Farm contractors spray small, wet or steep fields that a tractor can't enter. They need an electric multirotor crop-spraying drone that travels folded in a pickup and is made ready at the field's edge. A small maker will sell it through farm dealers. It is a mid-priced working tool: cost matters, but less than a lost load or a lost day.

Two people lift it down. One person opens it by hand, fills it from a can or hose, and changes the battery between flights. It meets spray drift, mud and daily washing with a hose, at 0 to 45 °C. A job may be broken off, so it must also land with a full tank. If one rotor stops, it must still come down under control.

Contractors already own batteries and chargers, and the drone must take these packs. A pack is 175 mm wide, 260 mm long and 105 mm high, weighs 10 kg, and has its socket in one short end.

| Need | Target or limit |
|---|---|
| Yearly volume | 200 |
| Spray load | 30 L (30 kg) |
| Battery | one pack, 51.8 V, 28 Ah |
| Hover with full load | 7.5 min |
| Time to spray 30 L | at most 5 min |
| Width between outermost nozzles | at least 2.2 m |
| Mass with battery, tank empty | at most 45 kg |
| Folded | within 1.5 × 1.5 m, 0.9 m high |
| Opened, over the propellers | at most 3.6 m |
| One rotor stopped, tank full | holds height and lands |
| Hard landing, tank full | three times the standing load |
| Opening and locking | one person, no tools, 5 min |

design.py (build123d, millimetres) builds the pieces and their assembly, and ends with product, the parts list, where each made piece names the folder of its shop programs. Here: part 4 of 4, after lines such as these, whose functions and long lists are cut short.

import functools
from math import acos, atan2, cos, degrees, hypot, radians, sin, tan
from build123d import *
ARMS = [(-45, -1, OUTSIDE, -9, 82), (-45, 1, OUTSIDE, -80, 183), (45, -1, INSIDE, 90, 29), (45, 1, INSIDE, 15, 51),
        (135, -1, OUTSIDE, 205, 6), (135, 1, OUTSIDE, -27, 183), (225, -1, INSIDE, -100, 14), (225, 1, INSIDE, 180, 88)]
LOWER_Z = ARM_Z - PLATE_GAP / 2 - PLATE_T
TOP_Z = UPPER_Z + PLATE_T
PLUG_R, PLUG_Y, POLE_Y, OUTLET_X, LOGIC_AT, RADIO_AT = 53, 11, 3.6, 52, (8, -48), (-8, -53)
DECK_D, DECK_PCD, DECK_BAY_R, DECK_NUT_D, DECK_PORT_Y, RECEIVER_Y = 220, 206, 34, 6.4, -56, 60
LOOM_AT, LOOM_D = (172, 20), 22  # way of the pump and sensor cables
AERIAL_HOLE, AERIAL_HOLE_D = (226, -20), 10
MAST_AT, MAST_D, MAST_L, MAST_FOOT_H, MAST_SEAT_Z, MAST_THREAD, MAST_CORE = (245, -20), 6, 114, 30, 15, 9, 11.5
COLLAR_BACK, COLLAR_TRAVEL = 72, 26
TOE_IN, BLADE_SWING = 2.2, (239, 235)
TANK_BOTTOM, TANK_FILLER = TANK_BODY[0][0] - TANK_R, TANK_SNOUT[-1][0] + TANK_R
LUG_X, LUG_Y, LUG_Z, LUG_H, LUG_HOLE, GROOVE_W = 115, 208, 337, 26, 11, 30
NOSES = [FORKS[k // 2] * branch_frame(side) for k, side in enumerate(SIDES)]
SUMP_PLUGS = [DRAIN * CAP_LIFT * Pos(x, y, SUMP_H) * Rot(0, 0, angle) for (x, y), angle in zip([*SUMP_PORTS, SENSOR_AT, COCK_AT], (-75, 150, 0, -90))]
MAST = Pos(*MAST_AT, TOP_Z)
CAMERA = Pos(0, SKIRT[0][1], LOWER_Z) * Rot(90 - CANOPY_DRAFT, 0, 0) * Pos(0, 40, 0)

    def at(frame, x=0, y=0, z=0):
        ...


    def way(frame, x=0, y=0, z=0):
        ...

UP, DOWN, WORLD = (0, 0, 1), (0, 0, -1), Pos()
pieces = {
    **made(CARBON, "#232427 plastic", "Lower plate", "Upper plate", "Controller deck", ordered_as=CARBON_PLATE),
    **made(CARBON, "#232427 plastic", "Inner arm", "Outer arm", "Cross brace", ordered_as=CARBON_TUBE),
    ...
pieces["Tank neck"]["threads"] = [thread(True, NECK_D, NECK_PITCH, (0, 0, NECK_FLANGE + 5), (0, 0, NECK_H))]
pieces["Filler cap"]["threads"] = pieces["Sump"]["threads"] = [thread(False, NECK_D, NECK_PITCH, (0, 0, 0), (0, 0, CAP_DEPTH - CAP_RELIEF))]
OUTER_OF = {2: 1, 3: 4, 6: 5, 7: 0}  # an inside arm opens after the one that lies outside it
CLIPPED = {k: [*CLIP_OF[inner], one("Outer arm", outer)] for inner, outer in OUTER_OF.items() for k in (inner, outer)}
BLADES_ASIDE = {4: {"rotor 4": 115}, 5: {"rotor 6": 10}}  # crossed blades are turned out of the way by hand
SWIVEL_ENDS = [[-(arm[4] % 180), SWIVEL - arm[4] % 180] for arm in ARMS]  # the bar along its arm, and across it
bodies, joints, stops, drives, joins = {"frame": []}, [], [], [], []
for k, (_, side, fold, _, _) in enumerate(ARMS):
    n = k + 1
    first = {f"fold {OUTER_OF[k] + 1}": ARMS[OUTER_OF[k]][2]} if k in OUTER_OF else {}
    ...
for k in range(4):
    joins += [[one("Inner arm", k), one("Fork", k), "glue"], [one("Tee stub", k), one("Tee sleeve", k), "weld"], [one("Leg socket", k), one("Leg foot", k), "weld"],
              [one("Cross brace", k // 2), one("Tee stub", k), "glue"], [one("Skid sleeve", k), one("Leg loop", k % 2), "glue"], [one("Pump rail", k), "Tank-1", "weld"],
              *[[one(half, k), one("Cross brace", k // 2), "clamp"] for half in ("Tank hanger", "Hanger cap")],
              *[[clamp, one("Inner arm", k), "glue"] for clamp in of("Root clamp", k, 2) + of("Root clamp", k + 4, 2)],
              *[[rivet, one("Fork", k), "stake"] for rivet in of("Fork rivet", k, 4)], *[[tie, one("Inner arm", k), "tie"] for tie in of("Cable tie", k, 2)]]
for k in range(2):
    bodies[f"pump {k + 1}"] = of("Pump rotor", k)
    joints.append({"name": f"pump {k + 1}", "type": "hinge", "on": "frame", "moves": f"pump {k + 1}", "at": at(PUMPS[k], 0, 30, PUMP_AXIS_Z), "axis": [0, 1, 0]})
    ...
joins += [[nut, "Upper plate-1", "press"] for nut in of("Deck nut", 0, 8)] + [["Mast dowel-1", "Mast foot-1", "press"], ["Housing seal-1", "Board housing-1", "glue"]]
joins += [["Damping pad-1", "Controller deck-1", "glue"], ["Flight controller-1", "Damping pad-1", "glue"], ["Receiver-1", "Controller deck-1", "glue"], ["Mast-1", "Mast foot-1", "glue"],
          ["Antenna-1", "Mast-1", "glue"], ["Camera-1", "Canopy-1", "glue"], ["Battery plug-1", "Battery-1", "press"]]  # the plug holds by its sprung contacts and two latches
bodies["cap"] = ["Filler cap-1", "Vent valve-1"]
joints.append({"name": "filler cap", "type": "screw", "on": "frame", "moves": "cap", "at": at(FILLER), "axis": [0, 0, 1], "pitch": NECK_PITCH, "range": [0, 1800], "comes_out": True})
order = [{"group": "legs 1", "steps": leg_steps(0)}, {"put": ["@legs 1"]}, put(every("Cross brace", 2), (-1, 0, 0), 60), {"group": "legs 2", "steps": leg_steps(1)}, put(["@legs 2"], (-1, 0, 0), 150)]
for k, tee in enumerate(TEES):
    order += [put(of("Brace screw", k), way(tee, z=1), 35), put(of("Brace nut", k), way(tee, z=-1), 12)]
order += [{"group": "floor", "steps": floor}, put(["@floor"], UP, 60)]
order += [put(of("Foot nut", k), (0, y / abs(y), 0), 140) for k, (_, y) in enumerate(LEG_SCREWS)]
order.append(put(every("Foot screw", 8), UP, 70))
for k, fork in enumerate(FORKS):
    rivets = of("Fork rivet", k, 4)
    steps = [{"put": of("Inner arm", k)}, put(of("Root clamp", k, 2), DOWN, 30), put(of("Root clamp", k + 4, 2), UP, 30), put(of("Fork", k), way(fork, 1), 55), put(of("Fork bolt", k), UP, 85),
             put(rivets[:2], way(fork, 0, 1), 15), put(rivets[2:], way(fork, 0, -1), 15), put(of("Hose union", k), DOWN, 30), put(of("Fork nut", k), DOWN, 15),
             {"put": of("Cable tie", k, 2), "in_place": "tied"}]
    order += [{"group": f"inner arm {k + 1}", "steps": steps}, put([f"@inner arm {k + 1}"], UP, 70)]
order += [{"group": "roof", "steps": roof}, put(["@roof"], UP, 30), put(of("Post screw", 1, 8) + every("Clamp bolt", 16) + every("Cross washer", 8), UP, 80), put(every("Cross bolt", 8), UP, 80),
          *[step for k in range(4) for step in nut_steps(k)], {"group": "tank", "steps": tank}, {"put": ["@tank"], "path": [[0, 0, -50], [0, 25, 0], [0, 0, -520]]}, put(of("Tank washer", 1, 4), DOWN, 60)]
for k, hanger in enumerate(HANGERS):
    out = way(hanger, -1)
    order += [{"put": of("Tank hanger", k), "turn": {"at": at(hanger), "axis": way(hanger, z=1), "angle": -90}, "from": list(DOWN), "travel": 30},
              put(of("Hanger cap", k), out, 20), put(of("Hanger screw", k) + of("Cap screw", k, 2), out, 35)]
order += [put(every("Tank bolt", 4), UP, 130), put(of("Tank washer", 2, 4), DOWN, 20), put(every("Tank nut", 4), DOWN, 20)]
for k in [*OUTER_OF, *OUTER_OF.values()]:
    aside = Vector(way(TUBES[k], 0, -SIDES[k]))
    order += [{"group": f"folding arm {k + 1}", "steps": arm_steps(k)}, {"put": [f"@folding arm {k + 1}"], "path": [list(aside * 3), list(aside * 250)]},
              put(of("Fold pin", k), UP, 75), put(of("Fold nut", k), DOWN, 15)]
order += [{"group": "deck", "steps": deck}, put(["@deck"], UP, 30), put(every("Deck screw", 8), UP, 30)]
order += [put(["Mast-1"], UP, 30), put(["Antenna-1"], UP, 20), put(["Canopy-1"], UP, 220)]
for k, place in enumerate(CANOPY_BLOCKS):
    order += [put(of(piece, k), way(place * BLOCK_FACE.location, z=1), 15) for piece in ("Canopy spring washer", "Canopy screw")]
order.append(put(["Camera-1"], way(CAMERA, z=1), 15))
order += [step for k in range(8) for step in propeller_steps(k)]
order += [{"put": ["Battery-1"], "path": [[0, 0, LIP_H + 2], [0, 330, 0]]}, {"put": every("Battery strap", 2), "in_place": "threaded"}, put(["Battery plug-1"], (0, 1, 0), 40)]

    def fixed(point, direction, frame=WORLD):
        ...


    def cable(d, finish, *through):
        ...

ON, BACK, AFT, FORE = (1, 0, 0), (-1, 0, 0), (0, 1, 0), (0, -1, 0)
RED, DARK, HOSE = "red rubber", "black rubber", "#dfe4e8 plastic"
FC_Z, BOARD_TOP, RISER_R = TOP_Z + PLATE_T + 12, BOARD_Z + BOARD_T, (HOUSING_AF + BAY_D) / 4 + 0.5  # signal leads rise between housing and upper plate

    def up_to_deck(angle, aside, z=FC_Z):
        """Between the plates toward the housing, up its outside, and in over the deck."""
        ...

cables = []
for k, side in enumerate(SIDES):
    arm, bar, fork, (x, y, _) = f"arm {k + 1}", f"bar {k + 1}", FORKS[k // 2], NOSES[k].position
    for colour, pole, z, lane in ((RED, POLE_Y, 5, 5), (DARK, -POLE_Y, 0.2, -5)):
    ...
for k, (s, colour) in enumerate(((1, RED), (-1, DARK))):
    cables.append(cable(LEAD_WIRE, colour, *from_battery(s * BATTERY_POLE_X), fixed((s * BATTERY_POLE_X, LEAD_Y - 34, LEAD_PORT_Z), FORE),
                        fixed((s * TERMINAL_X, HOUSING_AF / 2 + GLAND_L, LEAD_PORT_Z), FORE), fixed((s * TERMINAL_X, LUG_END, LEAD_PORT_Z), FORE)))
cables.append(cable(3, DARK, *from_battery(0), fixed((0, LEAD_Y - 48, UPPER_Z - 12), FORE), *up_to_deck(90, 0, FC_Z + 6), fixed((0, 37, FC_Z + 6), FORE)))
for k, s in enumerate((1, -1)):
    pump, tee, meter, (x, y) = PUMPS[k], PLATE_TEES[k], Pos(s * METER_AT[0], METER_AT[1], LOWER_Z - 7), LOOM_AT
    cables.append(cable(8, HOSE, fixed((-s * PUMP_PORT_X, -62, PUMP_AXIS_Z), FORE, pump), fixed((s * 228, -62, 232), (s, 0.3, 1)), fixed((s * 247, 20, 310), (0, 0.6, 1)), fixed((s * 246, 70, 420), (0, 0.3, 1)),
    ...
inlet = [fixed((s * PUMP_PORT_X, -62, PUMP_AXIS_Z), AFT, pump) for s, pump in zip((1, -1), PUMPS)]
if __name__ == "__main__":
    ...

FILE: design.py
    cables += [cable(12, HOSE, fixed((22, 0, 12), ON, SUMP_PLUGS[0]), fixed((75, 65, 112), (1, 0, 0.3)), fixed((190, 40, 128), (1, -0.5, 0.15)), fixed((255, -45, 150), (0, -1, 0.2)),
                     fixed((222, -88, 170), (-1, 0, 0.3)), inlet[0]),
               cable(12, HOSE, fixed((22, 0, 12), ON, SUMP_PLUGS[1]), fixed((-85, -88, 88), (-1, -0.4, 0.1)), fixed((-172, -92, 160), (-0.5, 0.5, 1)), inlet[1]),
               cable(3, DARK, fixed((0, 0, 4), UP, SUMP_PLUGS[2]), fixed((45, -30, 88), (1, 1, 0)), fixed((90, 60, 125), (0.6, 1, 0.5)), fixed((150, 105, 175), (1, 0.2, 1)), fixed((244, 102, 300), UP),
                     fixed((244, 102, 425), UP), fixed((LOOM_AT[0] - 5, LOOM_AT[1] + 2, LOWER_Z - 5), UP), fixed((LOOM_AT[0] - 5, LOOM_AT[1] + 2, LOWER_Z + 8), UP),
                     *up_to_deck(0, 9, FC_Z + 7), fixed((27, 12, FC_Z + 7), BACK)),
               cable(3, RED, fixed((*RADIO_AT, BOARD_TOP), UP), *[fixed((-2.5, DECK_PORT_Y, z), UP) for z in (TOP_Z - 3, TOP_Z + 5)], fixed((-25, -52, FC_Z + 10), (-1, 0.5, 0)),
                     fixed((-42, 0, FC_Z + 10), AFT), fixed((-40, RECEIVER_Y - 16, FC_Z + 2), AFT), fixed((-24, RECEIVER_Y, FC_Z - 4), ON)),
               cable(3, RED, fixed((*LOGIC_AT, BOARD_TOP), UP), *[fixed((2.5, DECK_PORT_Y, z), UP) for z in (TOP_Z - 3, TOP_Z + 5)], fixed((2.5, -37, FC_Z + 3), AFT)),
               cable(3, DARK, fixed((10, 37, FC_Z - 3), AFT), fixed((10, RECEIVER_Y - 17, FC_Z - 3), AFT)),
               cable(2.5, DARK, fixed((-8, 0, MAST_SEAT_Z + MAST_L), DOWN, MAST), fixed((-5, 0, 70), DOWN, MAST), fixed((*AERIAL_HOLE, TOP_Z), DOWN), fixed((200, -20, 612), BACK),
                     *up_to_deck(0, -9, FC_Z + 7), fixed((27, -12, FC_Z + 7), BACK)),
               cable(2.5, DARK, fixed((0, -11, 11), FORE, CAMERA), fixed((0, -258, LOWER_Z + 2), DOWN), fixed((0, -249.5, LOWER_Z - 6.5), AFT), fixed((0, -241, LOWER_Z + 2), UP), fixed((0, -200, 600), AFT),
                     *up_to_deck(-90, 0), fixed((30, -56, FC_Z + 10), (1, 1, 0.2)), fixed((42, 0, FC_Z + 12), AFT), fixed((40, RECEIVER_Y - 16, FC_Z + 2), AFT), fixed((24, RECEIVER_Y, FC_Z - 4), BACK))]

    def all_of(joint, value, arms=range(8)):
        return {joint.format(k + 1): value(k) for k in arms}

    show = [{"move": {joint: angle for turns in BLADES_ASIDE.values() for joint, angle in turns.items()}, "seconds": 0.4},
            {"move": all_of("fold {}", lambda k: ARMS[k][2], OUTER_OF.values()), "seconds": 1.2},
            {"move": {"rotor 4": 0, "rotor 5": -75}, "seconds": 0.4},
            {"move": all_of("fold {}", lambda k: ARMS[k][2], OUTER_OF), "seconds": 1.2},
            {"move": {**all_of("lock {}.slide", lambda k: COLLAR_TRAVEL), **all_of("lock {}.turn", lambda k: 720),
                      **all_of("swivel {}", lambda k: SWIVEL_ENDS[k][abs(way(NOSES[k], 1)[1]) > 0.5])}, "seconds": 0.6},
            {"move": {**all_of("blade {}a", lambda k: 90 + TOE_IN), **all_of("blade {}b", lambda k: 90 + TOE_IN)}, "seconds": 0.8},
            {"move": {**all_of("rotor {}", lambda k: 1440), "pump 1": 1440, "pump 2": 1440}, "seconds": 2.5, "steady": True}]

    product = {"name": "Eight-rotor folding crop-spraying drone", "yearly": 200, "pieces": pieces, "bodies": bodies, "joins": joins, "joints": joints, "stops": stops, "drives": drives,
               "bends": [CLIPPED[k] for k in OUTER_OF],
               "tools": [{"on": "Tank-1", "at": [0, 0, TANK_BOTTOM], "payload_kg": 30}], "carries": [{"on": ["Tank-1"], "newtons": 300}],
               "balances": True, "cables": cables, "order": order, "show": show,
               "tolerances": {"together": [[piece, "Inner arm"] for piece in ("Upper plate", "Lower plate", "Root clamp", "Fork")] + [["Motor saddle", "Outer arm"]]},
               "spec": {"grams": 36000, "volts": 51.8, "watts": 9600, "run_hours": 0.125,  # the mass is an estimate: 26 kg and the battery
                        "flows": [{"of": "water", "bar": 0.03, "in": [0, 0, LUG_Z], "out": at(elbow, 20, 0, 12), "bore": 6} for elbow in SUMP_PLUGS[:2]]}}
